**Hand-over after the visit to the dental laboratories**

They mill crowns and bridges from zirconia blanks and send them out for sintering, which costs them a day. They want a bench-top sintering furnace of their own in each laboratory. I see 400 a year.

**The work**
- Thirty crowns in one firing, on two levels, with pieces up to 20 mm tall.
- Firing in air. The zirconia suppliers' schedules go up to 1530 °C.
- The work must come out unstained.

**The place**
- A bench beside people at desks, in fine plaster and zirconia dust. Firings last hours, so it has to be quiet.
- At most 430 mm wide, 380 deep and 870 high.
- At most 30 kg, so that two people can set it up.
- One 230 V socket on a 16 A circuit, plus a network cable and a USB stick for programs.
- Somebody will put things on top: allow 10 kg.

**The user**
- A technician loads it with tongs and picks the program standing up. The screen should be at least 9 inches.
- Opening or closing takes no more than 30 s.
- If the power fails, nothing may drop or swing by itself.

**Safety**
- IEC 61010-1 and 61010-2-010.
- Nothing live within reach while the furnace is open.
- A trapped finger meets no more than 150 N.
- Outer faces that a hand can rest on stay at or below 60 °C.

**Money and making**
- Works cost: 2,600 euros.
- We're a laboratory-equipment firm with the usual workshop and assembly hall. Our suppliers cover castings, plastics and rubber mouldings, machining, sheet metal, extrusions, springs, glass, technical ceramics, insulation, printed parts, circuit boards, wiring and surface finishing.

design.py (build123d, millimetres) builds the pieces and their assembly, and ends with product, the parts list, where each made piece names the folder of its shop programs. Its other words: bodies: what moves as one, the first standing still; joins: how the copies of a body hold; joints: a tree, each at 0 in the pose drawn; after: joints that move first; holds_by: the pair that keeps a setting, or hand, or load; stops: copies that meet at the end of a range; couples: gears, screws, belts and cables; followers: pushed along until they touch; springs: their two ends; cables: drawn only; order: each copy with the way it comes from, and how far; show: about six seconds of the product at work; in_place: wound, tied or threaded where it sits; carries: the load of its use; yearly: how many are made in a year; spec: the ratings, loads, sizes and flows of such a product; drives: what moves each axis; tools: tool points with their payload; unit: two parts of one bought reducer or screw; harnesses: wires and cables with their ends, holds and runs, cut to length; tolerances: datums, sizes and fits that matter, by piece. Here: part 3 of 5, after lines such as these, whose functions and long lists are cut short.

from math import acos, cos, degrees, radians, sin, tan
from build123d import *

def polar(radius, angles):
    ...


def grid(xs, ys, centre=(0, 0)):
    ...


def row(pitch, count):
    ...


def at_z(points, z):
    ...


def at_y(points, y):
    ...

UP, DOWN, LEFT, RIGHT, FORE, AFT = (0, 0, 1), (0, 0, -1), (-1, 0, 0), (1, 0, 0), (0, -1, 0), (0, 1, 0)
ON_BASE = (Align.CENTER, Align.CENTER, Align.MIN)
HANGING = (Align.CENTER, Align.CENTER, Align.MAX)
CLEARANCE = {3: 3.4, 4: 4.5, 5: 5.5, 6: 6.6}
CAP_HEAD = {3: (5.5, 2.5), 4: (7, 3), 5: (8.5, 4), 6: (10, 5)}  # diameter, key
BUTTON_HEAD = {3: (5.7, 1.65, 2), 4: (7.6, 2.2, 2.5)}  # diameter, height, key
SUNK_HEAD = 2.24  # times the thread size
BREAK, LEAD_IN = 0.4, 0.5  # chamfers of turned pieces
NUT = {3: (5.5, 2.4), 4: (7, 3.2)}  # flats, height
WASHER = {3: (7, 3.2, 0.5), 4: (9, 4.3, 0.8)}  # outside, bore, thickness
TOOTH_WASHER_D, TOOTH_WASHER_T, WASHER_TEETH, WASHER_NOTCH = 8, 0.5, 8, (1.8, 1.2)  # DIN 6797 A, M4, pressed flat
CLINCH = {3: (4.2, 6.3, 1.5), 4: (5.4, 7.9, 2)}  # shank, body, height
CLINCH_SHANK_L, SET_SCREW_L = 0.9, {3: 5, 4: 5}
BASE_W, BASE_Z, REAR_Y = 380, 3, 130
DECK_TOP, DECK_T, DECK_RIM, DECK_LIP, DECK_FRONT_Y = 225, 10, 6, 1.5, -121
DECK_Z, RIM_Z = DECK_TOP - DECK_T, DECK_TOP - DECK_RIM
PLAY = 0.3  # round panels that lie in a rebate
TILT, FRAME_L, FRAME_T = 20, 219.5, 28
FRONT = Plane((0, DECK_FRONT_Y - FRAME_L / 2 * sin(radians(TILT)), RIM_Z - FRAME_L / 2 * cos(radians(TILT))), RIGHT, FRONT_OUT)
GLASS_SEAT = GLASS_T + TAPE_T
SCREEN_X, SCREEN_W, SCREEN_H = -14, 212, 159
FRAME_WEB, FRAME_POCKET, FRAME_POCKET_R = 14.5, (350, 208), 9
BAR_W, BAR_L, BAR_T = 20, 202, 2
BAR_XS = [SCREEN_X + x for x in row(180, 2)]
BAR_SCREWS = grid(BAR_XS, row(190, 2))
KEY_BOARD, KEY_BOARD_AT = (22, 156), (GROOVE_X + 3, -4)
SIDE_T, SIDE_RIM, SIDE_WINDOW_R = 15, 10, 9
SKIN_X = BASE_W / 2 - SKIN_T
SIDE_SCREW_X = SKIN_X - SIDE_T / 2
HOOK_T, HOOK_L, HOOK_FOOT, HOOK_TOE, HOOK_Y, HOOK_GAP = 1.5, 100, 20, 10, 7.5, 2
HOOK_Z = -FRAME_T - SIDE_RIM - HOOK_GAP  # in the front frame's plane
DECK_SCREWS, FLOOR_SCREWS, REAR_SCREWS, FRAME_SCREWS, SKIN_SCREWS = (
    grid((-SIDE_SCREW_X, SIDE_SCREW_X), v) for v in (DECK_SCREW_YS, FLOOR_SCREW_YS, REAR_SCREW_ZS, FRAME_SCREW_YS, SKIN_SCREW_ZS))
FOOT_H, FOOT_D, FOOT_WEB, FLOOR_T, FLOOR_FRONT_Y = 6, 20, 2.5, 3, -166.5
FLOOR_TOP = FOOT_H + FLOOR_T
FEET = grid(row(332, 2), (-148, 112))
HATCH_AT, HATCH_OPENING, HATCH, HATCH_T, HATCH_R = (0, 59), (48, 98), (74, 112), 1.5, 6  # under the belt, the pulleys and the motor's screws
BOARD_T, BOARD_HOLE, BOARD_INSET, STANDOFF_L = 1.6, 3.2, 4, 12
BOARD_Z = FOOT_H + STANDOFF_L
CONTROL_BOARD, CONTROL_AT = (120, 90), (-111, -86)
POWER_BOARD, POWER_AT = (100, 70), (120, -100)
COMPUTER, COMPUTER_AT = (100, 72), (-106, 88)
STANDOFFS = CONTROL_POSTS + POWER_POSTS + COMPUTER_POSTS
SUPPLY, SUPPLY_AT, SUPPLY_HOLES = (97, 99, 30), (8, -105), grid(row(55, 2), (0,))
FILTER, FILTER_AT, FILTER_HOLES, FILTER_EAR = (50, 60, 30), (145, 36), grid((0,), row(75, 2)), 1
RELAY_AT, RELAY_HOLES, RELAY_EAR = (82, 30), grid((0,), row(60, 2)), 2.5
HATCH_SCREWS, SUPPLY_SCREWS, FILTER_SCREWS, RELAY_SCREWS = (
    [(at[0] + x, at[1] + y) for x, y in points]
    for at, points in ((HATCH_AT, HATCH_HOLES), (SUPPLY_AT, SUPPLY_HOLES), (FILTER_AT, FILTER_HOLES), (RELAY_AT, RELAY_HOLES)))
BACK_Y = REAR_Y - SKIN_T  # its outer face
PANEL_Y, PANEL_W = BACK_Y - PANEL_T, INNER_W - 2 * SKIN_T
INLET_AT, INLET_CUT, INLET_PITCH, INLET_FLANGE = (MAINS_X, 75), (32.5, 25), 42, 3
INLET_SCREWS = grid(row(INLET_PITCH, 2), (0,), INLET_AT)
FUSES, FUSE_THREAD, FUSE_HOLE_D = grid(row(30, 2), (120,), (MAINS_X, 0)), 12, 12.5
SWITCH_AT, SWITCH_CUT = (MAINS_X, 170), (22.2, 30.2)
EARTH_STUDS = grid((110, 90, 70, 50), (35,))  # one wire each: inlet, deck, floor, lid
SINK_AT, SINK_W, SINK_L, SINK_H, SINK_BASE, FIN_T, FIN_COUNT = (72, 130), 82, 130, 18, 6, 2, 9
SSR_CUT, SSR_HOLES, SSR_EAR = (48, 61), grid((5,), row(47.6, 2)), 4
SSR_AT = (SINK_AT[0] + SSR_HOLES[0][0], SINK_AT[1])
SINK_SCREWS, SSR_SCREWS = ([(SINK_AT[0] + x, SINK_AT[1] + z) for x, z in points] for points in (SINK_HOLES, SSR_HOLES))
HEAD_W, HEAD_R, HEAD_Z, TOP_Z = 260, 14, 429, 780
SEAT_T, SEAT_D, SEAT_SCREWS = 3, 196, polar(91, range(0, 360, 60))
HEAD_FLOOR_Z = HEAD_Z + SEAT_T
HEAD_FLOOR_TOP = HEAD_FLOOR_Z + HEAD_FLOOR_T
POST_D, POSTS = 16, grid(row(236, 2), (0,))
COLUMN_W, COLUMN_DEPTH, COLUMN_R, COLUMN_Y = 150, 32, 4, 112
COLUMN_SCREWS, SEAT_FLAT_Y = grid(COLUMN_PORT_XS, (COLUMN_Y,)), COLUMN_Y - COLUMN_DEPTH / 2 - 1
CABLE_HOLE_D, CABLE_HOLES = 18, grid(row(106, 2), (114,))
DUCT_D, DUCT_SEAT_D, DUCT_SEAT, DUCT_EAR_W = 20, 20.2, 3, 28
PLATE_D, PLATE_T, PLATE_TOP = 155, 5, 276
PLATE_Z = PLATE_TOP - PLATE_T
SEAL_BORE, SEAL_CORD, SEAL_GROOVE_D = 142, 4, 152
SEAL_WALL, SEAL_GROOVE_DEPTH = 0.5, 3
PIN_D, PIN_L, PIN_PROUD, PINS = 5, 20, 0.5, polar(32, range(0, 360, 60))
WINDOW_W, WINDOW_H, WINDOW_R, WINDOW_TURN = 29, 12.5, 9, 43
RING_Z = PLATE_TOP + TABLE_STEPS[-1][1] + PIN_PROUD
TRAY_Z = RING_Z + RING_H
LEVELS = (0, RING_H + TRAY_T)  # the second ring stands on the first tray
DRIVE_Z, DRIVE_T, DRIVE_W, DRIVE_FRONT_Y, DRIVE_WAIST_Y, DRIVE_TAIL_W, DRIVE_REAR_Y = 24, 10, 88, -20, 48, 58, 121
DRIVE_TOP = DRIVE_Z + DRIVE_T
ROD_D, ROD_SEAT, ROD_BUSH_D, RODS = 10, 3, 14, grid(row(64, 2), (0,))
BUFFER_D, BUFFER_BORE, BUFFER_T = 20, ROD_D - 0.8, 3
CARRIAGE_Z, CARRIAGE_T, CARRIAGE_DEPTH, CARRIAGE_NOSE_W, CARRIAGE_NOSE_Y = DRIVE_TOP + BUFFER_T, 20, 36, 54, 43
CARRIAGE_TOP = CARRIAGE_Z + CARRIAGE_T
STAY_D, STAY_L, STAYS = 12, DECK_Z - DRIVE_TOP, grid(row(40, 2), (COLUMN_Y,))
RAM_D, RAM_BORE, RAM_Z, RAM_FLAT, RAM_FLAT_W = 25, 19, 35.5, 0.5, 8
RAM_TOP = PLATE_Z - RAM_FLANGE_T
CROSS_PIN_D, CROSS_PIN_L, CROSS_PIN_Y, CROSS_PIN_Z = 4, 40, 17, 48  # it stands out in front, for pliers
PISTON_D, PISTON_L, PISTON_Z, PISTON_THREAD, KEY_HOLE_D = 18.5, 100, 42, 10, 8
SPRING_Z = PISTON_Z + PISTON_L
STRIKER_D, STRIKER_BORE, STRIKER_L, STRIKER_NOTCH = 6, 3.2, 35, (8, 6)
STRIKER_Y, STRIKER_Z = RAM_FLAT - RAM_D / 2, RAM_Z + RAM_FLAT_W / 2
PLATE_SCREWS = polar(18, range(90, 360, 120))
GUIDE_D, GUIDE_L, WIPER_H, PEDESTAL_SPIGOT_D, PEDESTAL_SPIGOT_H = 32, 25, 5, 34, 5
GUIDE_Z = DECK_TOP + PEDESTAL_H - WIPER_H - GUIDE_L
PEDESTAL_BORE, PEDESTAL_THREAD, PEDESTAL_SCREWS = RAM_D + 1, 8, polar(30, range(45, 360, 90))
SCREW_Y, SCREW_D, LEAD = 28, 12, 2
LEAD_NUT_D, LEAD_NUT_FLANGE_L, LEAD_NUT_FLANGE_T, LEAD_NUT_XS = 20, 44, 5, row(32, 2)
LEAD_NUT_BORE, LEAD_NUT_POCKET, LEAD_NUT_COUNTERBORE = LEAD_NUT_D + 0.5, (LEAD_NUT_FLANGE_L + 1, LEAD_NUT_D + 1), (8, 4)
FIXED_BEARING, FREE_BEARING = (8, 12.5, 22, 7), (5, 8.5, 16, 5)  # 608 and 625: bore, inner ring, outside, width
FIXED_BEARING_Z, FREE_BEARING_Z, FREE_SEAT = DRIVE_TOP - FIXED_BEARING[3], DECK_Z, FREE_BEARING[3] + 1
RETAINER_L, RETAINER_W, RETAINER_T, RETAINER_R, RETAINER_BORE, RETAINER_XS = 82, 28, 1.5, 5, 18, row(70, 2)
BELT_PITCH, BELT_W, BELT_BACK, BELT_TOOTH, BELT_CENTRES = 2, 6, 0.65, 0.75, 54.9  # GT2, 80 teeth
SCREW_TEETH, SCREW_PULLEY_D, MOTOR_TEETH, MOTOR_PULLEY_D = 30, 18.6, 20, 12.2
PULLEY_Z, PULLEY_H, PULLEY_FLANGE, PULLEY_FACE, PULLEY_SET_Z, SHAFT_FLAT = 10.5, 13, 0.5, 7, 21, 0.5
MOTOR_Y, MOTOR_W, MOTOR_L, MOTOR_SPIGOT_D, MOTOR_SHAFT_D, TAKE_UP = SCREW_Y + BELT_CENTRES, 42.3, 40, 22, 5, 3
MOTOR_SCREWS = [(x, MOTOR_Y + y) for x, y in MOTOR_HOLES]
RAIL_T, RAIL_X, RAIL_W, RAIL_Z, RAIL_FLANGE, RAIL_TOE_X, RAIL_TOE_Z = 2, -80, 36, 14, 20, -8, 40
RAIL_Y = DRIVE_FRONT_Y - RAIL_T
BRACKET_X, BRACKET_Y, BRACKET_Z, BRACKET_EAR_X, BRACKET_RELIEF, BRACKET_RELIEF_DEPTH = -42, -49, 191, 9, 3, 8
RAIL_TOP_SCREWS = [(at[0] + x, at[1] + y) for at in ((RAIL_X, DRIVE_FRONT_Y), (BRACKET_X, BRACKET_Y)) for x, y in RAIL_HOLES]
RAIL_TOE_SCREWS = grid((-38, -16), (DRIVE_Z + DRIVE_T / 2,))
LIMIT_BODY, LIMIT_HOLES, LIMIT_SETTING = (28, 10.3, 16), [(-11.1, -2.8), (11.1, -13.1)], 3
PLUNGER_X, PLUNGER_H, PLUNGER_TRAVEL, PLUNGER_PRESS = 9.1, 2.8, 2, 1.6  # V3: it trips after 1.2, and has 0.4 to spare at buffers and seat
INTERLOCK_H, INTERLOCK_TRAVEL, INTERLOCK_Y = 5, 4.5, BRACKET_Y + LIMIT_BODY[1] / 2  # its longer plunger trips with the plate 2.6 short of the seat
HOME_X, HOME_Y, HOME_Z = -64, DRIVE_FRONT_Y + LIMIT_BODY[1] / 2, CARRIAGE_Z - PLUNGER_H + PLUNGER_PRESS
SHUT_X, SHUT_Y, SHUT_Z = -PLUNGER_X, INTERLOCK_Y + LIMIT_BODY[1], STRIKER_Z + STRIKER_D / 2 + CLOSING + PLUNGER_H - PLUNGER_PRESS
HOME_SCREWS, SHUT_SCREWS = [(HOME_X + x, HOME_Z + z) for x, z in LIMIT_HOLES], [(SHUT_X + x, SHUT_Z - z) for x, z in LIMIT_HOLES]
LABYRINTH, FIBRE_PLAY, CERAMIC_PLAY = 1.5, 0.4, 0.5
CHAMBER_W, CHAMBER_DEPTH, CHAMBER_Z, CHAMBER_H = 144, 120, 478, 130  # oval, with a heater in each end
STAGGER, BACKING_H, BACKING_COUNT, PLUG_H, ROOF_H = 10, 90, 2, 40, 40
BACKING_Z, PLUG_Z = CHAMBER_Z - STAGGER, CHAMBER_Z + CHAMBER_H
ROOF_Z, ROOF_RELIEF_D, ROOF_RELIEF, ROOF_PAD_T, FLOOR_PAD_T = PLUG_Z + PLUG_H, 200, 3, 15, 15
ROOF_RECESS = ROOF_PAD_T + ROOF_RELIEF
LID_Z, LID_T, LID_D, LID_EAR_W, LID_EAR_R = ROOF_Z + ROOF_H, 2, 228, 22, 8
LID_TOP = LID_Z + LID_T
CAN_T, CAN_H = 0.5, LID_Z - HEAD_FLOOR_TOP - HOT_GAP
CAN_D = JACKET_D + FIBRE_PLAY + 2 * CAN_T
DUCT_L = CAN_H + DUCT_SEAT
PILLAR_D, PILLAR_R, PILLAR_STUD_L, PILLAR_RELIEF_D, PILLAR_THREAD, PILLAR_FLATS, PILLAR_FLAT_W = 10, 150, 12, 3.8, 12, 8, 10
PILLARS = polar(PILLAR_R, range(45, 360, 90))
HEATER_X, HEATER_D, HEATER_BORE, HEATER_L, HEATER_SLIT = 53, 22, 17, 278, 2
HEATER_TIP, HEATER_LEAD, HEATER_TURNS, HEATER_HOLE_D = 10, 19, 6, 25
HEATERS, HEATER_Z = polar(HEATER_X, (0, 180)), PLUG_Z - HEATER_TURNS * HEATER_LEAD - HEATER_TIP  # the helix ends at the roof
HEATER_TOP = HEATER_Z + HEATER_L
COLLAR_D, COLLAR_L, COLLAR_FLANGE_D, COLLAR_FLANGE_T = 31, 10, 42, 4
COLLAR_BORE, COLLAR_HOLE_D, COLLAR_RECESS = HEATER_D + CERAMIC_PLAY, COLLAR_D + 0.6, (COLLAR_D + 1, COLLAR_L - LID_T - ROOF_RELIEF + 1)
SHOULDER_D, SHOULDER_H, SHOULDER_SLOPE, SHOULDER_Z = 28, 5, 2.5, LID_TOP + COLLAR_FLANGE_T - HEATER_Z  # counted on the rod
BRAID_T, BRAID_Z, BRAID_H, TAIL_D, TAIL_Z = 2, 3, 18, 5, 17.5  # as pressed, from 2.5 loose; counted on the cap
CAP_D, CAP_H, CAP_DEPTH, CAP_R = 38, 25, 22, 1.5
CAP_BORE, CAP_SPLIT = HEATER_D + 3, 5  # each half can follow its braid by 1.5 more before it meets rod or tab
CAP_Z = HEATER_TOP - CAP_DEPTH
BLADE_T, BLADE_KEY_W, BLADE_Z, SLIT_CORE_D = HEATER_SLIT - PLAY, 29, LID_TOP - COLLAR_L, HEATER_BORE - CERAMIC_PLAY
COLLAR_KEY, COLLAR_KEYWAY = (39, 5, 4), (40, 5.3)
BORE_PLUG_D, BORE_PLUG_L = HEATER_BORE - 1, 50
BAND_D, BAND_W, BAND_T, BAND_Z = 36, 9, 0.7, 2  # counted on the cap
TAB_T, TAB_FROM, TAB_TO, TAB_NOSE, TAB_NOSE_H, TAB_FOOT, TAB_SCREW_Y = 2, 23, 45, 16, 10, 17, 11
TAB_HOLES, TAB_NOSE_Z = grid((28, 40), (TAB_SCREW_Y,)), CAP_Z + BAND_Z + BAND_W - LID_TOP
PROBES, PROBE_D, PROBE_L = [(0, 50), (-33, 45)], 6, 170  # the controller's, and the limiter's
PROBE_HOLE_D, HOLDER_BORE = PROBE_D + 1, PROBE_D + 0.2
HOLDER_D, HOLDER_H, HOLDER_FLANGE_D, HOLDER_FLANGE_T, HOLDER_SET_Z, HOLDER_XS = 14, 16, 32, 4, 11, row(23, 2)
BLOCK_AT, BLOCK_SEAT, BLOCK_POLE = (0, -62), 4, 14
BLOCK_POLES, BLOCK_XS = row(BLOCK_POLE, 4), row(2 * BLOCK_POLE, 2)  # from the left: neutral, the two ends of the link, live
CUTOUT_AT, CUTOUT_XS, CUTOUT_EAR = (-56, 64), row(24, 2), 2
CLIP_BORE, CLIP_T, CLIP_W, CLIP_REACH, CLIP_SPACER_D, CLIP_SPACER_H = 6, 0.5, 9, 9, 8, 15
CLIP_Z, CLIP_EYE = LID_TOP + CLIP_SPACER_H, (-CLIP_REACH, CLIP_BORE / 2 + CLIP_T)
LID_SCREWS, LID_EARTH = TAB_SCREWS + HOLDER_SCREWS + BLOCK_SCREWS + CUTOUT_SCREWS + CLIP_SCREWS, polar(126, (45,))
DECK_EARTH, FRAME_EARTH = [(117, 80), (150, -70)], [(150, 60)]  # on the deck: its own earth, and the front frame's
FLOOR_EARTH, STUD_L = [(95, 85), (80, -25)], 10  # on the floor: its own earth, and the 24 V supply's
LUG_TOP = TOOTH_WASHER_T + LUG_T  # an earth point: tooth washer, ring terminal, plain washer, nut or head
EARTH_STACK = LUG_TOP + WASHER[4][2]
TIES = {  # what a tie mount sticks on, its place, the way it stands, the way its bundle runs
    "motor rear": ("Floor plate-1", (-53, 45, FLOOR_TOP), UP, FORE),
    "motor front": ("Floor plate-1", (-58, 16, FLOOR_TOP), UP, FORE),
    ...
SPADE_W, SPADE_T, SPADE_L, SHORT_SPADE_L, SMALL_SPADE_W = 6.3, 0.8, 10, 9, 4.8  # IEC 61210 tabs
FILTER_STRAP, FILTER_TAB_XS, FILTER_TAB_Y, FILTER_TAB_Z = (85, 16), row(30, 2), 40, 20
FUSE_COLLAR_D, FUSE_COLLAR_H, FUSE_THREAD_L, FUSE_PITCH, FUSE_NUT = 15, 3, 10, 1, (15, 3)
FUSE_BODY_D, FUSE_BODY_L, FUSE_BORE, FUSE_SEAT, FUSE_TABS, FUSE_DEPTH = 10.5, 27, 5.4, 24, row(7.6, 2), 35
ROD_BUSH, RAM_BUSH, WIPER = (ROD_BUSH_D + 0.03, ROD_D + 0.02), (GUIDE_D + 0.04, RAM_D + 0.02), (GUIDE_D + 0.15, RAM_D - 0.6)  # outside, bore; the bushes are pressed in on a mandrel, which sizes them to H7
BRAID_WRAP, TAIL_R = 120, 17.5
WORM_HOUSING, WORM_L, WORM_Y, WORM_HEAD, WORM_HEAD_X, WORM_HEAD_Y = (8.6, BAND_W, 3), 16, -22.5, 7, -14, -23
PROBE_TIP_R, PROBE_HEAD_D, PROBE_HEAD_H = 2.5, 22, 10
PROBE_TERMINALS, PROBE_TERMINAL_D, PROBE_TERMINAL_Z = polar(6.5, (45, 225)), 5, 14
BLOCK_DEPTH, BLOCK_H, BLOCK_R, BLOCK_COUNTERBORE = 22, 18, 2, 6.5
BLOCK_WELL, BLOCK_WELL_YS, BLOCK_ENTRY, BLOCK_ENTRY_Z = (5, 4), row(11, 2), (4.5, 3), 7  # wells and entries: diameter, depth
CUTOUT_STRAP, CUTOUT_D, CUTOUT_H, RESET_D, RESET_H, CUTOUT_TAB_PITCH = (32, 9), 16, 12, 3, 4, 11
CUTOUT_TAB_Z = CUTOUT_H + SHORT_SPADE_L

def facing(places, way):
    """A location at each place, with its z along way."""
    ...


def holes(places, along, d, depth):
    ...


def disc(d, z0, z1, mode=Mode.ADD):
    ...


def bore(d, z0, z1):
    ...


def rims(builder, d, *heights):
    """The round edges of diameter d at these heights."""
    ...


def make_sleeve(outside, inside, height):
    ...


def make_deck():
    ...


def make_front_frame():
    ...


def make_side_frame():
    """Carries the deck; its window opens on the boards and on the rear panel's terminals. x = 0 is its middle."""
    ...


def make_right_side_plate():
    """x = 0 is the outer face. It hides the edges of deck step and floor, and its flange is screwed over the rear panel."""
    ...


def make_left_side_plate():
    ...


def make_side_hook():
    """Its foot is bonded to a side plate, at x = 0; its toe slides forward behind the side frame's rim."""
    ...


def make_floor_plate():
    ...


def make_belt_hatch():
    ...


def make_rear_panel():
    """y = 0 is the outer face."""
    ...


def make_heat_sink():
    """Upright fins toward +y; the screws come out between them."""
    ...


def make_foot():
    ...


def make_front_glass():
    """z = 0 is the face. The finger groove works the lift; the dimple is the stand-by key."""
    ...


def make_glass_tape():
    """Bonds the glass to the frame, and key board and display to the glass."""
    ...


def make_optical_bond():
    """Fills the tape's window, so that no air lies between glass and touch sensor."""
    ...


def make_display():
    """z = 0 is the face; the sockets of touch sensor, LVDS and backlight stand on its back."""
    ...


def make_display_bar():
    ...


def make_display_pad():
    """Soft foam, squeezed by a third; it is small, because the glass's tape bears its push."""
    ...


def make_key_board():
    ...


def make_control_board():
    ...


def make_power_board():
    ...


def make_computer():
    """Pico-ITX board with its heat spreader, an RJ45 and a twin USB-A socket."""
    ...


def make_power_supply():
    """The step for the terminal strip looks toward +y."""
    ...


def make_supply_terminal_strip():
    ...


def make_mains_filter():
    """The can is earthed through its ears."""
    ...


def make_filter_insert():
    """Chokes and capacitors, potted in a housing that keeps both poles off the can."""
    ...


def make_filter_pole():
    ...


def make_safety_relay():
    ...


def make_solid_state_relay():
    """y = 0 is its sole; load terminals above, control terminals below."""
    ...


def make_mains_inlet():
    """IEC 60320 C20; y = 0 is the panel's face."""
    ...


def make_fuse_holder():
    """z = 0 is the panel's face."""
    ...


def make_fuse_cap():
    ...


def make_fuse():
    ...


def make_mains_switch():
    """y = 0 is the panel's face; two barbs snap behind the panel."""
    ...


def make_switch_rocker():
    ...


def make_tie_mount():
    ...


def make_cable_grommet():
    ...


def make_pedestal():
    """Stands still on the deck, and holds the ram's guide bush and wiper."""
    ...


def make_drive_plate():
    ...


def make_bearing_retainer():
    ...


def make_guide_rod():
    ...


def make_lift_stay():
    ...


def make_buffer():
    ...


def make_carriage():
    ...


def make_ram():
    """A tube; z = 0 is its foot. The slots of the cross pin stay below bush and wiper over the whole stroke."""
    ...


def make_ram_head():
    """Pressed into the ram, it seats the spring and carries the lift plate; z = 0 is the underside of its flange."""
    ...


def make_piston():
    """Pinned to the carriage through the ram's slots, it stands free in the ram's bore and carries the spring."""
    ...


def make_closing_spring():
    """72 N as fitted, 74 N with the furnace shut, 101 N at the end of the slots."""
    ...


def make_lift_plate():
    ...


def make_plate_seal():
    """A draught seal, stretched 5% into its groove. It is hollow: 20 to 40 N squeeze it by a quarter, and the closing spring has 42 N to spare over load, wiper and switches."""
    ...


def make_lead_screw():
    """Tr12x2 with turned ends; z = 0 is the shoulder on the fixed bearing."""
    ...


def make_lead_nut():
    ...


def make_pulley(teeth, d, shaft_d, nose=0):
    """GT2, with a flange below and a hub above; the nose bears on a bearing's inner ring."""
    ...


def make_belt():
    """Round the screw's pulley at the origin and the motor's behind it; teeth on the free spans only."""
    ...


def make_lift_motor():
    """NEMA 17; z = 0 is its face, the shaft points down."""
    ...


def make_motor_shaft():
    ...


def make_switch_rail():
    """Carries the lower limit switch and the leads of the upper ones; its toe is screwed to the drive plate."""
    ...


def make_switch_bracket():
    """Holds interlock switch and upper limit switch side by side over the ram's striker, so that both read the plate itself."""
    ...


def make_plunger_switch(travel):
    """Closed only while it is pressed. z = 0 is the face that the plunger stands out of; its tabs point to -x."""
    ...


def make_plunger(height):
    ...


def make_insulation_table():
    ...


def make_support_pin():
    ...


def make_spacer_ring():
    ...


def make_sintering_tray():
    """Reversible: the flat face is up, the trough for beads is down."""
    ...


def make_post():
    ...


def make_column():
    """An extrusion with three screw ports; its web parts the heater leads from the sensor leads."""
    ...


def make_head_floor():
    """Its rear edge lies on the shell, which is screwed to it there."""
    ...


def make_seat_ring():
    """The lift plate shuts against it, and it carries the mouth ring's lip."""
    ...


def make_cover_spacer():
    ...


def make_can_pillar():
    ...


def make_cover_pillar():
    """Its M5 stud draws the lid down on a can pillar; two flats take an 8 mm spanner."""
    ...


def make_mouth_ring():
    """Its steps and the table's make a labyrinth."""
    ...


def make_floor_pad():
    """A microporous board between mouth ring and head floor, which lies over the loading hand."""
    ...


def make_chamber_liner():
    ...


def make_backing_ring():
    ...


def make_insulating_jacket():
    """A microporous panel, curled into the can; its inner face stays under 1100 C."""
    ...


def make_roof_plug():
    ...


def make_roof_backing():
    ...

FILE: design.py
def make_roof_pad():
    """A microporous board that keeps the lid cool enough for the wires on it; its underside stays under 1000 C."""
    with BuildPart() as pad:
        disc(ROOF_RELIEF_D - FIBRE_PLAY, 0, ROOF_PAD_T)
        holes(at_z(HEATERS, 0), UP, HEATER_HOLE_D, ROOF_PAD_T)
        holes(at_z(HEATERS, ROOF_PAD_T), DOWN, *COLLAR_RECESS)
        holes(at_z(PROBES, 0), UP, PROBE_HOLE_D, ROOF_PAD_T)
    return pad.part


def make_chamber_can():
    """Rolled and seam-welded; it is polished, so that it radiates little heat to the shell."""
    return make_sleeve(CAN_D, CAN_D - 2 * CAN_T, CAN_H)


def make_lead_duct():
    """Takes the leads past the hot can."""
    return make_sleeve(DUCT_D, CABLE_HOLE_D, DUCT_L)


def make_can_lid():
    with BuildPart() as lid:
        with BuildSketch() as outline:
            Circle(LID_D / 2)
            for turn in (45, 135):
                SlotCenterToCenter(2 * PILLAR_R, LID_EAR_W, rotation=turn)
            fillet([v for v in outline.vertices() if abs(Vector(v).length - LID_D / 2) < 0.01 and abs(v.Y) > 1], LID_EAR_R)
            for x, y in CABLE_HOLES:
                SlotCenterPoint((x / 2, y / 2), (x, y), DUCT_EAR_W)
            with Locations(*HEATERS):
                Rectangle(*COLLAR_KEYWAY, mode=Mode.SUBTRACT)
        extrude(amount=LID_T)
        holes(at_z(CABLE_HOLES, 0), UP, CABLE_HOLE_D, LID_T)
        holes(at_z(PILLARS, 0), UP, CLEARANCE[5], LID_T)
        holes(at_z(HEATERS, 0), UP, COLLAR_HOLE_D, LID_T)
        holes(at_z(PROBES, 0), UP, PROBE_HOLE_D, LID_T)
        holes(at_z(LID_SCREWS, 0), UP, CLINCH[3][0], LID_T)
        holes(at_z(LID_EARTH, 0), UP, CLINCH[4][0], LID_T)
    return lid.part


def make_heater_rod():
    """A slit tube: the current runs down one helix, across the tip and up the other. z = 0 is the tip.
    It hangs by its shoulder, and nothing is cemented to it, as steatite grows nearly twice as much as the carbide.
    The cold end stands bare between collar and cap, and sheds its heat there before it reaches the braids."""
    with BuildPart() as legs:
        disc(HEATER_D, PLUG_Z - HEATER_Z, HEATER_L)
        disc(SHOULDER_D, SHOULDER_Z, SHOULDER_Z + SHOULDER_H)
        chamfer(rims(legs, SHOULDER_D, SHOULDER_Z + SHOULDER_H), SHOULDER_SLOPE)
        fillet(rims(legs, HEATER_D, SHOULDER_Z), LEAD_IN)
        bore(HEATER_BORE, 0, HEATER_L)
        Box(2 * SHOULDER_D, HEATER_SLIT, HEATER_L, align=ON_BASE, mode=Mode.SUBTRACT)
    with BuildSketch() as strands:
        Circle(HEATER_D / 2)
        Circle(HEATER_BORE / 2, mode=Mode.SUBTRACT)
        with PolarLocations(0, 2):
            Polygon((0, 0), *polar(HEATER_D, row(360 * HEATER_SLIT / HEATER_LEAD, 2)), align=None, mode=Mode.SUBTRACT)
    with BuildPart() as rod:
        disc(HEATER_D, 0, HEATER_TIP)
        bore(HEATER_BORE, 0, HEATER_TIP)
        with Locations(*[(0, 0, HEATER_TIP + k * HEATER_LEAD) for k in range(HEATER_TURNS)]):
            add([Solid.extrude_linear_with_rotation(strand, (0, 0, 0), (0, 0, HEATER_LEAD), 360) for strand in strands.faces()], clean=False)
        add(legs.part, clean=False)
    return rod.part


def make_slit_spacer():
    """From the collar up it shuts slit and bore, which would be a chimney. Its head takes the clamp's squeeze, and its core
    lies free between the legs; its blade stands on the collar, in line with the keys, and parts the braids."""
    length = HEATER_TOP - BLADE_Z
    with BuildPart() as spacer:
        with BuildSketch():
            Rectangle(HEATER_D - CERAMIC_PLAY, BLADE_T)
            Circle(SLIT_CORE_D / 2)
        extrude(amount=length)
        with Locations((0, 0, length)):
            Box(BLADE_KEY_W, BLADE_T, HEATER_L - SHOULDER_Z, align=HANGING)
        disc(HEATER_BORE, length - CAP_DEPTH, length)
    return spacer.part


def make_bore_plug():
    """Keeps the chamber's glow out of the rod's cold end. It hangs from the slit spacer, clear of both legs."""
    with BuildPart() as plug:
        disc(BORE_PLUG_D, 0, BORE_PLUG_L)
    return plug.part


def make_heater_braid():
    """Lies on one nickel-sprayed leg, at about 350 C; its lead is crimped to the tail."""
    with BuildPart() as braid:
        with BuildSketch(Plane.XZ.rotated((0, 0, 90 - BRAID_WRAP / 2))):
            with Locations((HEATER_D / 2, BRAID_Z)):
                Rectangle(BRAID_T, BRAID_H, align=Align.MIN)
        revolve(axis=Axis.Z, revolution_arc=BRAID_WRAP)
        with BuildSketch(Plane.XZ.offset(-TAIL_R)):
            with Locations((0, TAIL_Z)):
                Circle(TAIL_D / 2)
        extrude(amount=TAIL_R - (HEATER_D + BRAID_T) / 2)
    return braid.part


def make_heater_cap():
    """One half of the split cap; its roof lies on the rod's live end, and covers it."""
    with BuildPart() as cap:
        disc(CAP_D, 0, BAND_Z)
        disc(BAND_D, 0, CAP_H)
        fillet(rims(cap, BAND_D, CAP_H), CAP_R)
        bore(CAP_BORE, 0, CAP_DEPTH)
        bore(HEATER_D + 2 * BRAID_T, BRAID_Z - PLAY, CAP_DEPTH)
        holes([(0, 0, TAIL_Z)], AFT, TAIL_D + PLAY, CAP_D)
        split(bisect_by=Plane.XZ.offset(-CAP_SPLIT / 2), keep=Keep.BOTTOM)
    return cap.part


def make_band_clamp():
    # A wave spring under the band keeps the braids pressed when the band grows hot; it is drawn as one with the band
    with BuildPart() as clamp:
        disc(BAND_D + 2 * BAND_T, 0, BAND_W)
        with BuildSketch(Plane.YZ):
            with Locations((WORM_Y, BAND_W / 2)):
                RectangleRounded(*WORM_HOUSING)
        extrude(amount=WORM_L / 2, both=True)
        with BuildSketch(Plane.YZ):
            with Locations((WORM_HEAD_Y, BAND_W / 2)):
                RegularPolygon(WORM_HEAD / 2, 6, major_radius=False)
        extrude(amount=WORM_HEAD_X)
        bore(BAND_D, 0, BAND_W)
    return clamp.part


def make_heater_tab():
    """Its nose lies in the cap's split, over the band: the cap can't turn, nor the heater lift. The origin is on the heater's axis."""
    half = TAB_T / 2
    with BuildPart() as tab:
        with BuildSketch(Plane.YZ.offset(TAB_FROM)) as section:
            Polygon((-half, 0), (TAB_FOOT, 0), (TAB_FOOT, TAB_T), (half, TAB_T), (half, TAB_NOSE_Z + TAB_NOSE_H), (-half, TAB_NOSE_Z + TAB_NOSE_H), align=None)
            fillet(section.vertices().sort_by_distance((-half, 0, 0))[0], 2 * TAB_T)
            fillet(section.vertices().sort_by_distance((half, TAB_T, 0))[0], TAB_T)
        extrude(amount=TAB_TO - TAB_FROM)
        with Locations((TAB_NOSE, 0, TAB_NOSE_Z)):
            Box(TAB_FROM - TAB_NOSE, TAB_T, TAB_NOSE_H, align=(Align.MIN, Align.CENTER, Align.MIN))
        holes(at_z(TAB_HOLES, 0), UP, CLEARANCE[3], TAB_T)
    return tab.part


def make_heater_collar():
    """Lies in the lid and carries the rod's shoulder, dry and with play; two keys under the flange keep it from turning."""
    with BuildPart() as collar:
        disc(COLLAR_D, -COLLAR_L, 0)
        disc(COLLAR_FLANGE_D, 0, COLLAR_FLANGE_T)
        Box(*COLLAR_KEY, align=HANGING)
        bore(COLLAR_BORE, -COLLAR_L, COLLAR_FLANGE_T)
        chamfer(rims(collar, COLLAR_D, -COLLAR_L) + rims(collar, COLLAR_FLANGE_D, COLLAR_FLANGE_T) + rims(collar, COLLAR_BORE, COLLAR_FLANGE_T), LEAD_IN)
    return collar.part


def make_thermocouple():
    """z = 0 is the underside of its terminal head."""
    with BuildPart() as probe:
        disc(PROBE_D, -PROBE_L, 0)
        fillet(rims(probe, PROBE_D, -PROBE_L), PROBE_TIP_R)
        disc(PROBE_HEAD_D, 0, PROBE_HEAD_H)
        with Locations(*at_z(PROBE_TERMINALS, PROBE_TERMINAL_Z)):
            Cylinder(PROBE_TERMINAL_D / 2, PROBE_TERMINAL_Z - PROBE_HEAD_H, align=HANGING)
    return probe.part

def make_thermocouple_holder():
    with BuildPart() as holder:
        disc(HOLDER_FLANGE_D, 0, HOLDER_FLANGE_T)
        disc(HOLDER_D, 0, HOLDER_H)
        chamfer(rims(holder, HOLDER_D, HOLDER_H) + rims(holder, HOLDER_FLANGE_D, HOLDER_FLANGE_T), BREAK)
        bore(HOLDER_BORE, 0, HOLDER_H)
        holes([(x, 0, 0) for x in HOLDER_XS], UP, CLEARANCE[3], HOLDER_FLANGE_T)
        holes([(0, 0, HOLDER_SET_Z)], FORE, 3, HOLDER_D)
    return holder.part


def make_terminal_block():
    """A pole for each heater lead, with wire entries front and back."""
    with BuildPart() as block:
        with BuildSketch():
            RectangleRounded(len(BLOCK_POLES) * BLOCK_POLE, BLOCK_DEPTH, BLOCK_R)
        extrude(amount=BLOCK_H)
        holes([(x, 0, 0) for x in BLOCK_XS], UP, CLEARANCE[3], BLOCK_SEAT)
        holes([(x, 0, BLOCK_SEAT) for x in BLOCK_XS], UP, BLOCK_COUNTERBORE, BLOCK_H)
        holes(at_z(grid(BLOCK_POLES, BLOCK_WELL_YS), BLOCK_H), DOWN, *BLOCK_WELL)
        holes([(x, -BLOCK_DEPTH / 2, BLOCK_ENTRY_Z) for x in BLOCK_POLES], AFT, *BLOCK_ENTRY)
        holes([(x, BLOCK_DEPTH / 2, BLOCK_ENTRY_Z) for x in BLOCK_POLES], FORE, *BLOCK_ENTRY)
    return block.part


def make_thermal_cutout():
    with BuildPart() as cutout:
        with BuildSketch():
            SlotOverall(*CUTOUT_STRAP)
        extrude(amount=CUTOUT_EAR)
        disc(CUTOUT_D, 0, CUTOUT_H)
        disc(RESET_D, CUTOUT_H, CUTOUT_H + RESET_H)
        with Locations(*[(0, y, CUTOUT_TAB_Z) for y in row(CUTOUT_TAB_PITCH, 2)]):
            Box(SPADE_W, SPADE_T, SHORT_SPADE_L, align=HANGING)
        holes([(x, 0, 0) for x in CUTOUT_XS], UP, CLEARANCE[3], CUTOUT_EAR)
    return cutout.part


def make_lead_clip():
    """A P-clip round a bundle that runs along y; the origin is under its screw."""
    with BuildPart() as clip:
        with BuildSketch(Plane.XZ):
            with Locations((-CLIP_REACH, 0)):
                Rectangle(CLIP_REACH + CLIP_W / 2, 2 * CLIP_T, align=Align.MIN)
            with Locations(CLIP_EYE):
                Circle(CLIP_BORE / 2 + CLIP_T)
                Circle(CLIP_BORE / 2, mode=Mode.SUBTRACT)
        extrude(amount=CLIP_W / 2, both=True)
        bore(CLEARANCE[3], 0, 2 * CLIP_T)
    return clip.part


# Standard parts


def make_cap_screw(size, length):
    head, key = CAP_HEAD[size]
    with BuildPart() as screw:
        disc(size, -length, 0)
        disc(head, 0, size)
        with BuildSketch(Plane.XY.offset(size)):
            RegularPolygon(key / 2, 6, major_radius=False)
        extrude(amount=-0.55 * size, mode=Mode.SUBTRACT)
    return screw.part


def make_button_screw(size, length):
    head, height, key = BUTTON_HEAD[size]
    with BuildPart() as screw:
        disc(head, 0, height)
        fillet(rims(screw, head, height), 0.85 * height)
        disc(size, -length, 0)
        with BuildSketch(Plane.XY.offset(height)):
            RegularPolygon(key / 2, 6, major_radius=False)
        extrude(amount=-0.6 * height, mode=Mode.SUBTRACT)
    return screw.part


def make_sunk_screw(size, length):
    with BuildPart() as screw:
        disc(size, -length, 0)
        Cone(size / 2, SUNK_HEAD * size / 2, (SUNK_HEAD - 1) * size / 2, align=HANGING)
        with BuildSketch():
            RegularPolygon(0.3 * size, 6, major_radius=False)
        extrude(amount=-0.45 * size, mode=Mode.SUBTRACT)
    return screw.part


def make_set_screw(size, length):
    with BuildPart() as screw:
        disc(size, -length, 0)
        with BuildSketch():
            RegularPolygon(size / 4, 6, major_radius=False)
        extrude(amount=-0.4 * length, mode=Mode.SUBTRACT)
    return screw.part


def make_nut(size, flats, height):
    with BuildPart() as nut:
        with BuildSketch():
            RegularPolygon(flats / 2, 6, major_radius=False)
            Circle(size / 2, mode=Mode.SUBTRACT)
        extrude(amount=height)
    return nut.part


def make_tooth_washer():
    """Its teeth bite through oxide, and lock the screw."""
    with BuildPart() as washer:
        with BuildSketch():
            Circle(TOOTH_WASHER_D / 2)
            Circle(WASHER[4][1] / 2, mode=Mode.SUBTRACT)
            with PolarLocations(TOOTH_WASHER_D / 2, WASHER_TEETH):
                Rectangle(*WASHER_NOTCH, mode=Mode.SUBTRACT)
        extrude(amount=TOOTH_WASHER_T)
    return washer.part


def make_clinch_nut(size):
    shank, body, height = CLINCH[size]
    with BuildPart() as nut:
        disc(shank, -CLINCH_SHANK_L, 0)
        disc(body, 0, height)
        bore(size, -CLINCH_SHANK_L, height)
    return nut.part


def make_pin(d, length):
    with BuildPart() as pin:
        disc(d, 0, length)
    return pin.part


def make_inner_ring(bearing):
    return make_sleeve(bearing[1], bearing[0], bearing[3])


def make_outer_ring(bearing):
    return make_sleeve(bearing[2], bearing[1] + 0.1, bearing[3])


if __name__ == "__main__":
    cap = {size: make_cap_screw(*size) for size in ((3, 14), (3, 16), (3, 20), (3, 30), (3, 40), (4, 16), (5, 20), (6, 20))}
    button = {size: make_button_screw(*size) for size in ((3, 6), (3, 8), (4, 6), (4, 8), (4, 10), (4, 12))}
    sunk = {size: make_sunk_screw(*size) for size in ((3, 8), (3, 10), (4, 10), (4, 16), (5, 16), (5, 20))}
    nut = {size: make_nut(size, *NUT[size]) for size in NUT}
    clinch = {size: make_clinch_nut(size) for size in CLINCH}
    washer, tooth_washer = {size: make_sleeve(*WASHER[size]) for size in WASHER}, make_tooth_washer()
    set_screw = {size: make_set_screw(size, length) for size, length in SET_SCREW_L.items()}
    standoff, stud = make_sleeve(CLINCH[3][0], 3, STANDOFF_L), make_pin(4, STUD_L)
    bar, pad, grommet, tie_mount = make_display_bar(), make_display_pad(), make_cable_grommet(), make_tie_mount()
    fuse_holder, fuse_cap, fuse, fuse_nut = make_fuse_holder(), make_fuse_cap(), make_fuse(), make_nut(FUSE_THREAD, *FUSE_NUT)
    guide_rod, stay, buffer, rod_bush = make_guide_rod(), make_lift_stay(), make_buffer(), make_sleeve(*ROD_BUSH, CARRIAGE_T)
    limit_switch, plunger, support_pin, post = make_plunger_switch(PLUNGER_TRAVEL), make_plunger(PLUNGER_H), make_support_pin(), make_post()
    can_pillar, cover_pillar, cover_spacer, backing_ring = make_can_pillar(), make_cover_pillar(), make_cover_spacer(), make_backing_ring()
    heater_rod, slit_spacer, braid, heater_cap = make_heater_rod(), make_slit_spacer(), make_heater_braid(), make_heater_cap()
    band_clamp, heater_tab, heater_collar, bore_plug = make_band_clamp(), make_heater_tab(), make_heater_collar(), make_bore_plug()
    side_frame, side_hook = make_side_frame(), make_side_hook()
    lead_clip, clip_spacer = make_lead_clip(), make_sleeve(CLIP_SPACER_D, CLEARANCE[3], CLIP_SPACER_H)

    front = FRONT.location
    home = Pos(HOME_X, HOME_Y, HOME_Z)
    shut, interlock = (Pos(SHUT_X, y, SHUT_Z) * Rot(X=180) for y in (SHUT_Y, INTERLOCK_Y))
    home_screws, shut_screws = facing(at_y(HOME_SCREWS, RAIL_Y), FORE), facing(at_y(SHUT_SCREWS, BRACKET_Y - RAIL_T), FORE)
    heaters = [Rot(Z=turn) * Pos(HEATER_X, 0, 0) for turn in (0, 180)]
    legs = [heater * Rot(Z=turn) * Pos(Z=CAP_Z) for heater in heaters for turn in (0, 180)]
    fuses = [Pos(x, BACK_Y, z) * Rot(X=-90) for x, z in FUSES]
    stud_earths = facing(at_y(EARTH_STUDS, PANEL_Y), FORE) + facing(at_z(FLOOR_EARTH, FLOOR_TOP), UP)
    screw_earths = facing(at_z(LID_EARTH, LID_TOP), UP) + facing(at_z(DECK_EARTH, DECK_Z), DOWN) + [front * p for p in facing(at_z(FRAME_EARTH, -FRAME_WEB), DOWN)]

    assembly = Compound(children=[
        Pos(Z=DECK_Z) * make_deck(),  # Deck-1
        *[Pos(X=x) * side_frame for x in (-SIDE_SCREW_X, SIDE_SCREW_X)],  # Side frame
        Pos(X=BASE_W / 2) * make_right_side_plate(),  # Right side plate-1
        Pos(X=-BASE_W / 2) * make_left_side_plate(),  # Left side plate-1
        *[front * Pos(x, HOOK_Y, HOOK_Z) * Rot(Z=turn) * side_hook for x, turn in ((-SKIN_X, 180), (SKIN_X, 0))],  # Side hook
        *[p * tooth_washer for p in facing(at_y(SKIN_SCREWS, REAR_Y), AFT)],  # Side tooth washer
        *[p * button[4, 12] for p in facing(at_y(SKIN_SCREWS, REAR_Y + TOOTH_WASHER_T), AFT)],  # Side screw
        front * make_front_frame(),  # Front frame-1
        front * make_front_glass(),  # Front glass-1
        front * Pos(Z=-GLASS_SEAT) * make_glass_tape(),  # Glass tape-1
        front * Pos(SCREEN_X, 0, -GLASS_SEAT) * make_optical_bond(),  # Optical bond-1
        front * Pos(SCREEN_X, 0, -GLASS_SEAT) * make_display(),  # Display-1
        front * Pos(*KEY_BOARD_AT, -GLASS_SEAT) * Rot(Y=180) * make_key_board(),  # Key board-1
        *[front * Pos(x, 0, -FRAME_WEB - BAR_T) * bar for x in BAR_XS],  # Display bar
        *[front * Pos(x, 0, -FRAME_WEB) * pad for x in BAR_XS],  # Display pad
        *[front * p * button[3, 8] for p in facing(at_z(BAR_SCREWS, -FRAME_WEB - BAR_T), DOWN)],  # Display screw
        *[front * p * cap[4, 16] for p in facing(at_z(FRAME_SCREWS, -FRAME_T - SIDE_RIM), DOWN)],  # Frame screw
        *[p * cap[4, 16] for p in facing(at_z(DECK_SCREWS, DECK_Z - SIDE_RIM), DOWN)],  # Deck screw
        Pos(Z=FOOT_H) * make_floor_plate(),  # Floor plate-1
        *[Pos(x, y) * make_foot() for x, y in FEET],  # Foot
        *[p * button[4, 8] for p in facing(at_z(FEET, FOOT_H - FOOT_WEB), DOWN)],  # Foot screw
        *[p * clinch[4] for p in facing(at_z(FEET, FLOOR_TOP), UP) + facing(at_z(FILTER_SCREWS + RELAY_SCREWS, FOOT_H), DOWN)],  # Floor clinch nut
        *[Pos(x, y, FOOT_H) * standoff for x, y in STANDOFFS],  # Standoff
        *[p * button[4, 10] for p in facing(at_z(FLOOR_SCREWS, FOOT_H), DOWN)],  # Floor screw
        *[Pos(x, y, FLOOR_TOP) * clinch[3] for x, y in HATCH_SCREWS],  # Hatch clinch nut
        Pos(*HATCH_AT, FOOT_H - HATCH_T) * make_belt_hatch(),  # Belt hatch-1
        *[p * button[3, 6] for p in facing(at_z(HATCH_SCREWS, FOOT_H - HATCH_T), DOWN)],  # Hatch screw
        Pos(*CONTROL_AT, BOARD_Z) * make_control_board(),  # Control board-1
        Pos(*POWER_AT, BOARD_Z) * make_power_board(),  # Power board-1
        Pos(*COMPUTER_AT, BOARD_Z) * make_computer(),  # Computer-1
        *[Pos(x, y, BOARD_Z + BOARD_T) * button[3, 6] for x, y in STANDOFFS],  # Board screw
        Pos(*SUPPLY_AT, FLOOR_TOP) * make_power_supply(),  # Power supply-1
        Pos(*SUPPLY_AT, FLOOR_TOP) * make_supply_terminal_strip(),  # Supply terminal strip-1
        *[p * button[3, 6] for p in facing(at_z(SUPPLY_SCREWS, FOOT_H), DOWN)],  # Supply screw
        Pos(*FILTER_AT, FLOOR_TOP) * make_mains_filter(),  # Mains filter-1
        Pos(*FILTER_AT, FLOOR_TOP) * make_filter_insert(),  # Filter insert-1
        *[Pos(x, y, FLOOR_TOP + FILTER_TAB_Z) * make_filter_pole() for x, y in grid(FILTER_TAB_XS, (0,), FILTER_AT)],  # Filter pole
        *[Pos(x, y, FLOOR_TOP + FILTER_EAR) * button[4, 6] for x, y in FILTER_SCREWS],  # Filter screw
        Pos(*RELAY_AT, FLOOR_TOP) * make_safety_relay(),  # Safety relay-1
        *[Pos(x, y, FLOOR_TOP + RELAY_EAR) * button[4, 8] for x, y in RELAY_SCREWS],  # Relay screw
        *[Plane(place, Vector(along).cross(Vector(up)), up).location * tie_mount for _, place, up, along in TIES.values()],  # Tie mount
        Pos(Y=BACK_Y) * make_rear_panel(),  # Rear panel-1
        *[p * sunk[3, 10] for p in facing(at_y(REAR_SCREWS, BACK_Y), AFT)],  # Panel screw
        Pos(SINK_AT[0], BACK_Y, SINK_AT[1]) * make_heat_sink(),  # Heat sink-1
        *[p * tooth_washer for p in facing(at_y(SINK_SCREWS, PANEL_Y), FORE)],  # Sink tooth washer
        *[p * button[4, 8] for p in facing(at_y(SINK_SCREWS, PANEL_Y - TOOTH_WASHER_T), FORE)],  # Sink screw
        Pos(SSR_AT[0], BACK_Y, SSR_AT[1]) * make_solid_state_relay(),  # Solid-state relay-1
        *[p * button[4, 10] for p in facing(at_y(SSR_SCREWS, BACK_Y - SSR_EAR), FORE)],  # SSR screw
        Pos(INLET_AT[0], BACK_Y, INLET_AT[1]) * make_mains_inlet(),  # Mains inlet-1
        *[p * button[3, 8] for p in facing(at_y(INLET_SCREWS, BACK_Y + INLET_FLANGE), AFT)],  # Inlet screw
        *[p * nut[3] for p in facing(at_y(INLET_SCREWS, PANEL_Y), FORE)],  # Inlet nut
        *[p * fuse_holder for p in fuses],  # Fuse holder
        *[p * fuse_nut for p in facing(at_y(FUSES, PANEL_Y), FORE)],  # Fuse holder nut
        *[p * Pos(Z=-FUSE_SEAT) * fuse for p in fuses],  # Fuse
        *[p * fuse_cap for p in fuses],  # Fuse cap
        Pos(SWITCH_AT[0], BACK_Y, SWITCH_AT[1]) * make_mains_switch(),  # Mains switch-1
        Pos(SWITCH_AT[0], BACK_Y, SWITCH_AT[1]) * make_switch_rocker(),  # Switch rocker-1
        *[p * stud for p in facing(at_y(EARTH_STUDS, BACK_Y), FORE) + facing(at_z(FLOOR_EARTH, FOOT_H), UP)],  # Earth stud
        *[p * tooth_washer for p in stud_earths + screw_earths],  # Earth tooth washer
        *[p * Pos(Z=LUG_TOP) * washer[4] for p in stud_earths + screw_earths],  # Earth washer
        *[p * Pos(Z=EARTH_STACK) * nut[4] for p in stud_earths],  # Earth nut
        *[p * Pos(Z=EARTH_STACK) * button[4, 8] for p in screw_earths],  # Earth screw

        Pos(Z=DECK_TOP) * make_pedestal(),  # Pedestal-1
        *[p * sunk[4, 16] for p in facing(at_z(PEDESTAL_SCREWS, DECK_Z), DOWN)],  # Pedestal screw
        Pos(Z=GUIDE_Z) * make_sleeve(*RAM_BUSH, GUIDE_L),  # Ram bush-1
        Pos(Z=GUIDE_Z + GUIDE_L) * make_sleeve(*WIPER, WIPER_H),  # Ram wiper-1
        Pos(Z=DRIVE_Z) * make_drive_plate(),  # Drive plate-1
        *[Pos(x, y, DRIVE_TOP - ROD_SEAT) * guide_rod for x, y in RODS],  # Guide rod
        *[Pos(x, y, DRIVE_TOP) * stay for x, y in STAYS],  # Lift stay
        *[Pos(x, y, DECK_TOP) * sunk[5, 16] for x, y in RODS],  # Rod screw
        *[Pos(x, y, DECK_TOP) * cap[5, 20] for x, y in STAYS],  # Stay screw
        *[p * cap[5, 20] for p in facing(at_z(RODS + STAYS, DRIVE_Z), DOWN)],  # Drive plate screw
        *[Pos(x, y, z) * buffer for z in (DRIVE_TOP, DECK_Z - BUFFER_T) for x, y in RODS],  # Buffer
        Pos(Z=CARRIAGE_Z) * make_carriage(),  # Carriage-1
        *[Pos(x, y, CARRIAGE_Z) * rod_bush for x, y in RODS],  # Carriage bush
        Pos(0, SCREW_Y, CARRIAGE_Z) * make_lead_nut(),  # Lead nut-1
        *[Pos(x, SCREW_Y, CARRIAGE_TOP - LEAD_NUT_COUNTERBORE[1]) * cap[4, 16] for x in LEAD_NUT_XS],  # Nut flange screw
        Pos(0, SCREW_Y, DRIVE_TOP) * make_lead_screw(),  # Lead screw-1
        Pos(0, SCREW_Y, FIXED_BEARING_Z) * make_inner_ring(FIXED_BEARING),  # Fixed bearing inner ring-1
        Pos(0, SCREW_Y, FIXED_BEARING_Z) * make_outer_ring(FIXED_BEARING),  # Fixed bearing outer ring-1
        Pos(0, SCREW_Y, FREE_BEARING_Z) * make_inner_ring(FREE_BEARING),  # Free bearing inner ring-1
        Pos(0, SCREW_Y, FREE_BEARING_Z) * make_outer_ring(FREE_BEARING),  # Free bearing outer ring-1
        Pos(0, SCREW_Y, DRIVE_TOP) * make_bearing_retainer(),  # Bearing retainer-1
        *[Pos(x, SCREW_Y, DRIVE_TOP + RETAINER_T) * button[4, 8] for x in RETAINER_XS],  # Retainer screw
        Pos(0, SCREW_Y, PULLEY_Z) * make_pulley(SCREW_TEETH, SCREW_PULLEY_D, FIXED_BEARING[0], FIXED_BEARING_Z - PULLEY_Z - PULLEY_H),  # Screw pulley-1
        Pos(0, MOTOR_Y, PULLEY_Z) * make_pulley(MOTOR_TEETH, MOTOR_PULLEY_D, MOTOR_SHAFT_D),  # Motor pulley-1
        *[Pos(d / 2 - SHAFT_FLAT + SET_SCREW_L[3], y, PULLEY_SET_Z) * Rot(Y=90) * set_screw[3] for d, y in ((FIXED_BEARING[0], SCREW_Y), (MOTOR_SHAFT_D, MOTOR_Y))],  # Pulley set screw
        Pos(0, SCREW_Y, PULLEY_Z + PULLEY_FLANGE + (PULLEY_FACE - BELT_W) / 2) * make_belt(),  # Belt-1
        Pos(0, MOTOR_Y, DRIVE_TOP) * make_lift_motor(),  # Lift motor-1
        Pos(0, MOTOR_Y, DRIVE_TOP) * make_motor_shaft(),  # Motor shaft-1
        *[p * washer[3] for p in facing(at_z(MOTOR_SCREWS, DRIVE_Z), DOWN)],  # Motor washer
        *[p * cap[3, 14] for p in facing(at_z(MOTOR_SCREWS, DRIVE_Z - WASHER[3][2]), DOWN)],  # Motor screw
        Pos(Y=DRIVE_FRONT_Y) * make_switch_rail(),  # Switch rail-1
        Pos(Y=BRACKET_Y) * make_switch_bracket(),  # Switch bracket-1
        *[p * button[4, 8] for p in facing(at_z(RAIL_TOP_SCREWS, DECK_Z - RAIL_T), DOWN) + facing(at_y(RAIL_TOE_SCREWS, RAIL_Y), FORE)],  # Rail screw
        *[p * limit_switch for p in (home, shut)],  # Limit switch
        *[p * plunger for p in (home * Pos(Z=-PLUNGER_PRESS), shut)],  # Limit plunger
        interlock * make_plunger_switch(INTERLOCK_TRAVEL),  # Interlock switch-1
        interlock * make_plunger(INTERLOCK_H),  # Interlock plunger-1
        *[p * washer[3] for p in home_screws + shut_screws],  # Limit washer
        *[p * Pos(Z=WASHER[3][2]) * cap[3, 16] for p in home_screws],  # Limit screw
        *[p * Pos(Z=WASHER[3][2]) * cap[3, 30] for p in shut_screws],  # Interlock screw
        *[p * Pos(Z=LIMIT_BODY[1] / 2) * nut[3] for p in facing(at_y(HOME_SCREWS, HOME_Y) + at_y(SHUT_SCREWS, SHUT_Y), AFT)],  # Limit nut
        Pos(Z=RAM_Z) * make_ram(),  # Ram-1
        Pos(Z=RAM_TOP) * make_ram_head(),  # Ram head-1
        Pos(0, STRIKER_Y, STRIKER_Z) * Rot(X=90) * make_sleeve(STRIKER_D, STRIKER_BORE, STRIKER_L),  # Striker-1
        Pos(0, STRIKER_Y - STRIKER_L, STRIKER_Z) * Rot(X=90) * cap[3, 40],  # Striker screw-1
        Pos(Z=SPRING_Z) * make_closing_spring(),  # Closing spring-1
        Pos(Z=PISTON_Z) * make_piston(),  # Piston-1
        Pos(0, CROSS_PIN_Y, CROSS_PIN_Z) * Rot(X=90) * make_pin(CROSS_PIN_D, CROSS_PIN_L),  # Cross pin-1
        Pos(Z=CROSS_PIN_Z - CROSS_PIN_D / 2 - SET_SCREW_L[4]) * Rot(X=180) * set_screw[4],  # Ram set screw-1
        Pos(Z=PLATE_Z) * make_lift_plate(),  # Lift plate-1
        *[Pos(x, y, PLATE_TOP) * sunk[4, 10] for x, y in PLATE_SCREWS],  # Plate screw
        Pos(Z=PLATE_TOP - SEAL_GROOVE_DEPTH + SEAL_CORD / 2) * make_plate_seal(),  # Plate seal-1
        Pos(Z=PLATE_TOP) * make_insulation_table(),  # Insulation table-1
        *[Pos(x, y, RING_Z - PIN_L) * support_pin for x, y in PINS],  # Support pin
        *[Pos(Z=RING_Z + z) * Rot(Z=WINDOW_TURN) * make_spacer_ring() for z in LEVELS],  # Spacer ring

        *[Pos(Z=TRAY_Z + z) * make_sintering_tray() for z in LEVELS],  # Sintering tray

        *[Pos(x, y, DECK_TOP) * post for x, y in POSTS],  # Post
        *[p * cap[6, 20] for p in facing(at_z(POSTS, DECK_Z), DOWN) + facing(at_z(POSTS, HEAD_FLOOR_TOP), UP)],  # Post screw
        Pos(0, COLUMN_Y, DECK_TOP) * make_column(),  # Column-1
        *[p * sunk[5, 20] for p in facing(at_z(COLUMN_SCREWS, DECK_Z), DOWN) + facing(at_z(COLUMN_SCREWS, HEAD_FLOOR_TOP), UP)],  # Column screw
        *[p * grommet for z, way in ((DECK_TOP, UP), (LID_TOP, UP), (HEAD_FLOOR_Z, DOWN)) for p in facing(at_z(CABLE_HOLES, z), way)],  # Cable grommet
        *[Pos(x, y, HEAD_FLOOR_TOP - DUCT_SEAT) * make_lead_duct() for x, y in CABLE_HOLES],  # Lead duct
        Pos(Z=HEAD_FLOOR_Z) * make_head_floor(),  # Head floor-1
        Pos(Z=HEAD_Z) * make_seat_ring(),  # Seat ring-1
        *[p * sunk[3, 8] for p in facing(at_z(SEAT_SCREWS, HEAD_Z), DOWN)],  # Seat screw
        *[Pos(x, y, HEAD_FLOOR_TOP) * can_pillar for x, y in PILLARS],  # Can pillar
        *[p * sunk[5, 16] for p in facing(at_z(PILLARS, HEAD_FLOOR_Z), DOWN)],  # Pillar screw
        Pos(Z=HEAD_FLOOR_TOP) * make_floor_pad(),  # Floor pad-1
        Pos(Z=HEAD_FLOOR_Z) * make_mouth_ring(),  # Mouth ring-1
        Pos(Z=CHAMBER_Z) * make_chamber_liner(),  # Chamber liner-1
        *[Pos(Z=BACKING_Z + k * BACKING_H) * backing_ring for k in range(BACKING_COUNT)],  # Backing ring
        Pos(Z=BACKING_Z) * make_insulating_jacket(),  # Insulating jacket-1
        Pos(Z=PLUG_Z) * make_roof_plug(),  # Roof plug-1
        Pos(Z=ROOF_Z) * make_roof_backing(),  # Roof backing-1
        Pos(Z=LID_Z - ROOF_RECESS) * make_roof_pad(),  # Roof pad-1
        Pos(Z=HEAD_FLOOR_TOP) * make_chamber_can(),  # Chamber can-1
        Pos(Z=LID_Z) * make_can_lid(),  # Can lid-1
        *[p * clinch[3] for p in facing(at_z(LID_SCREWS, LID_Z), DOWN)],  # Lid clinch nut
        *[p * clinch[4] for p in facing(at_z(LID_EARTH, LID_Z), DOWN)],  # Earth clinch nut
        *[Pos(x, y, LID_TOP) * cover_pillar for x, y in PILLARS],  # Cover pillar
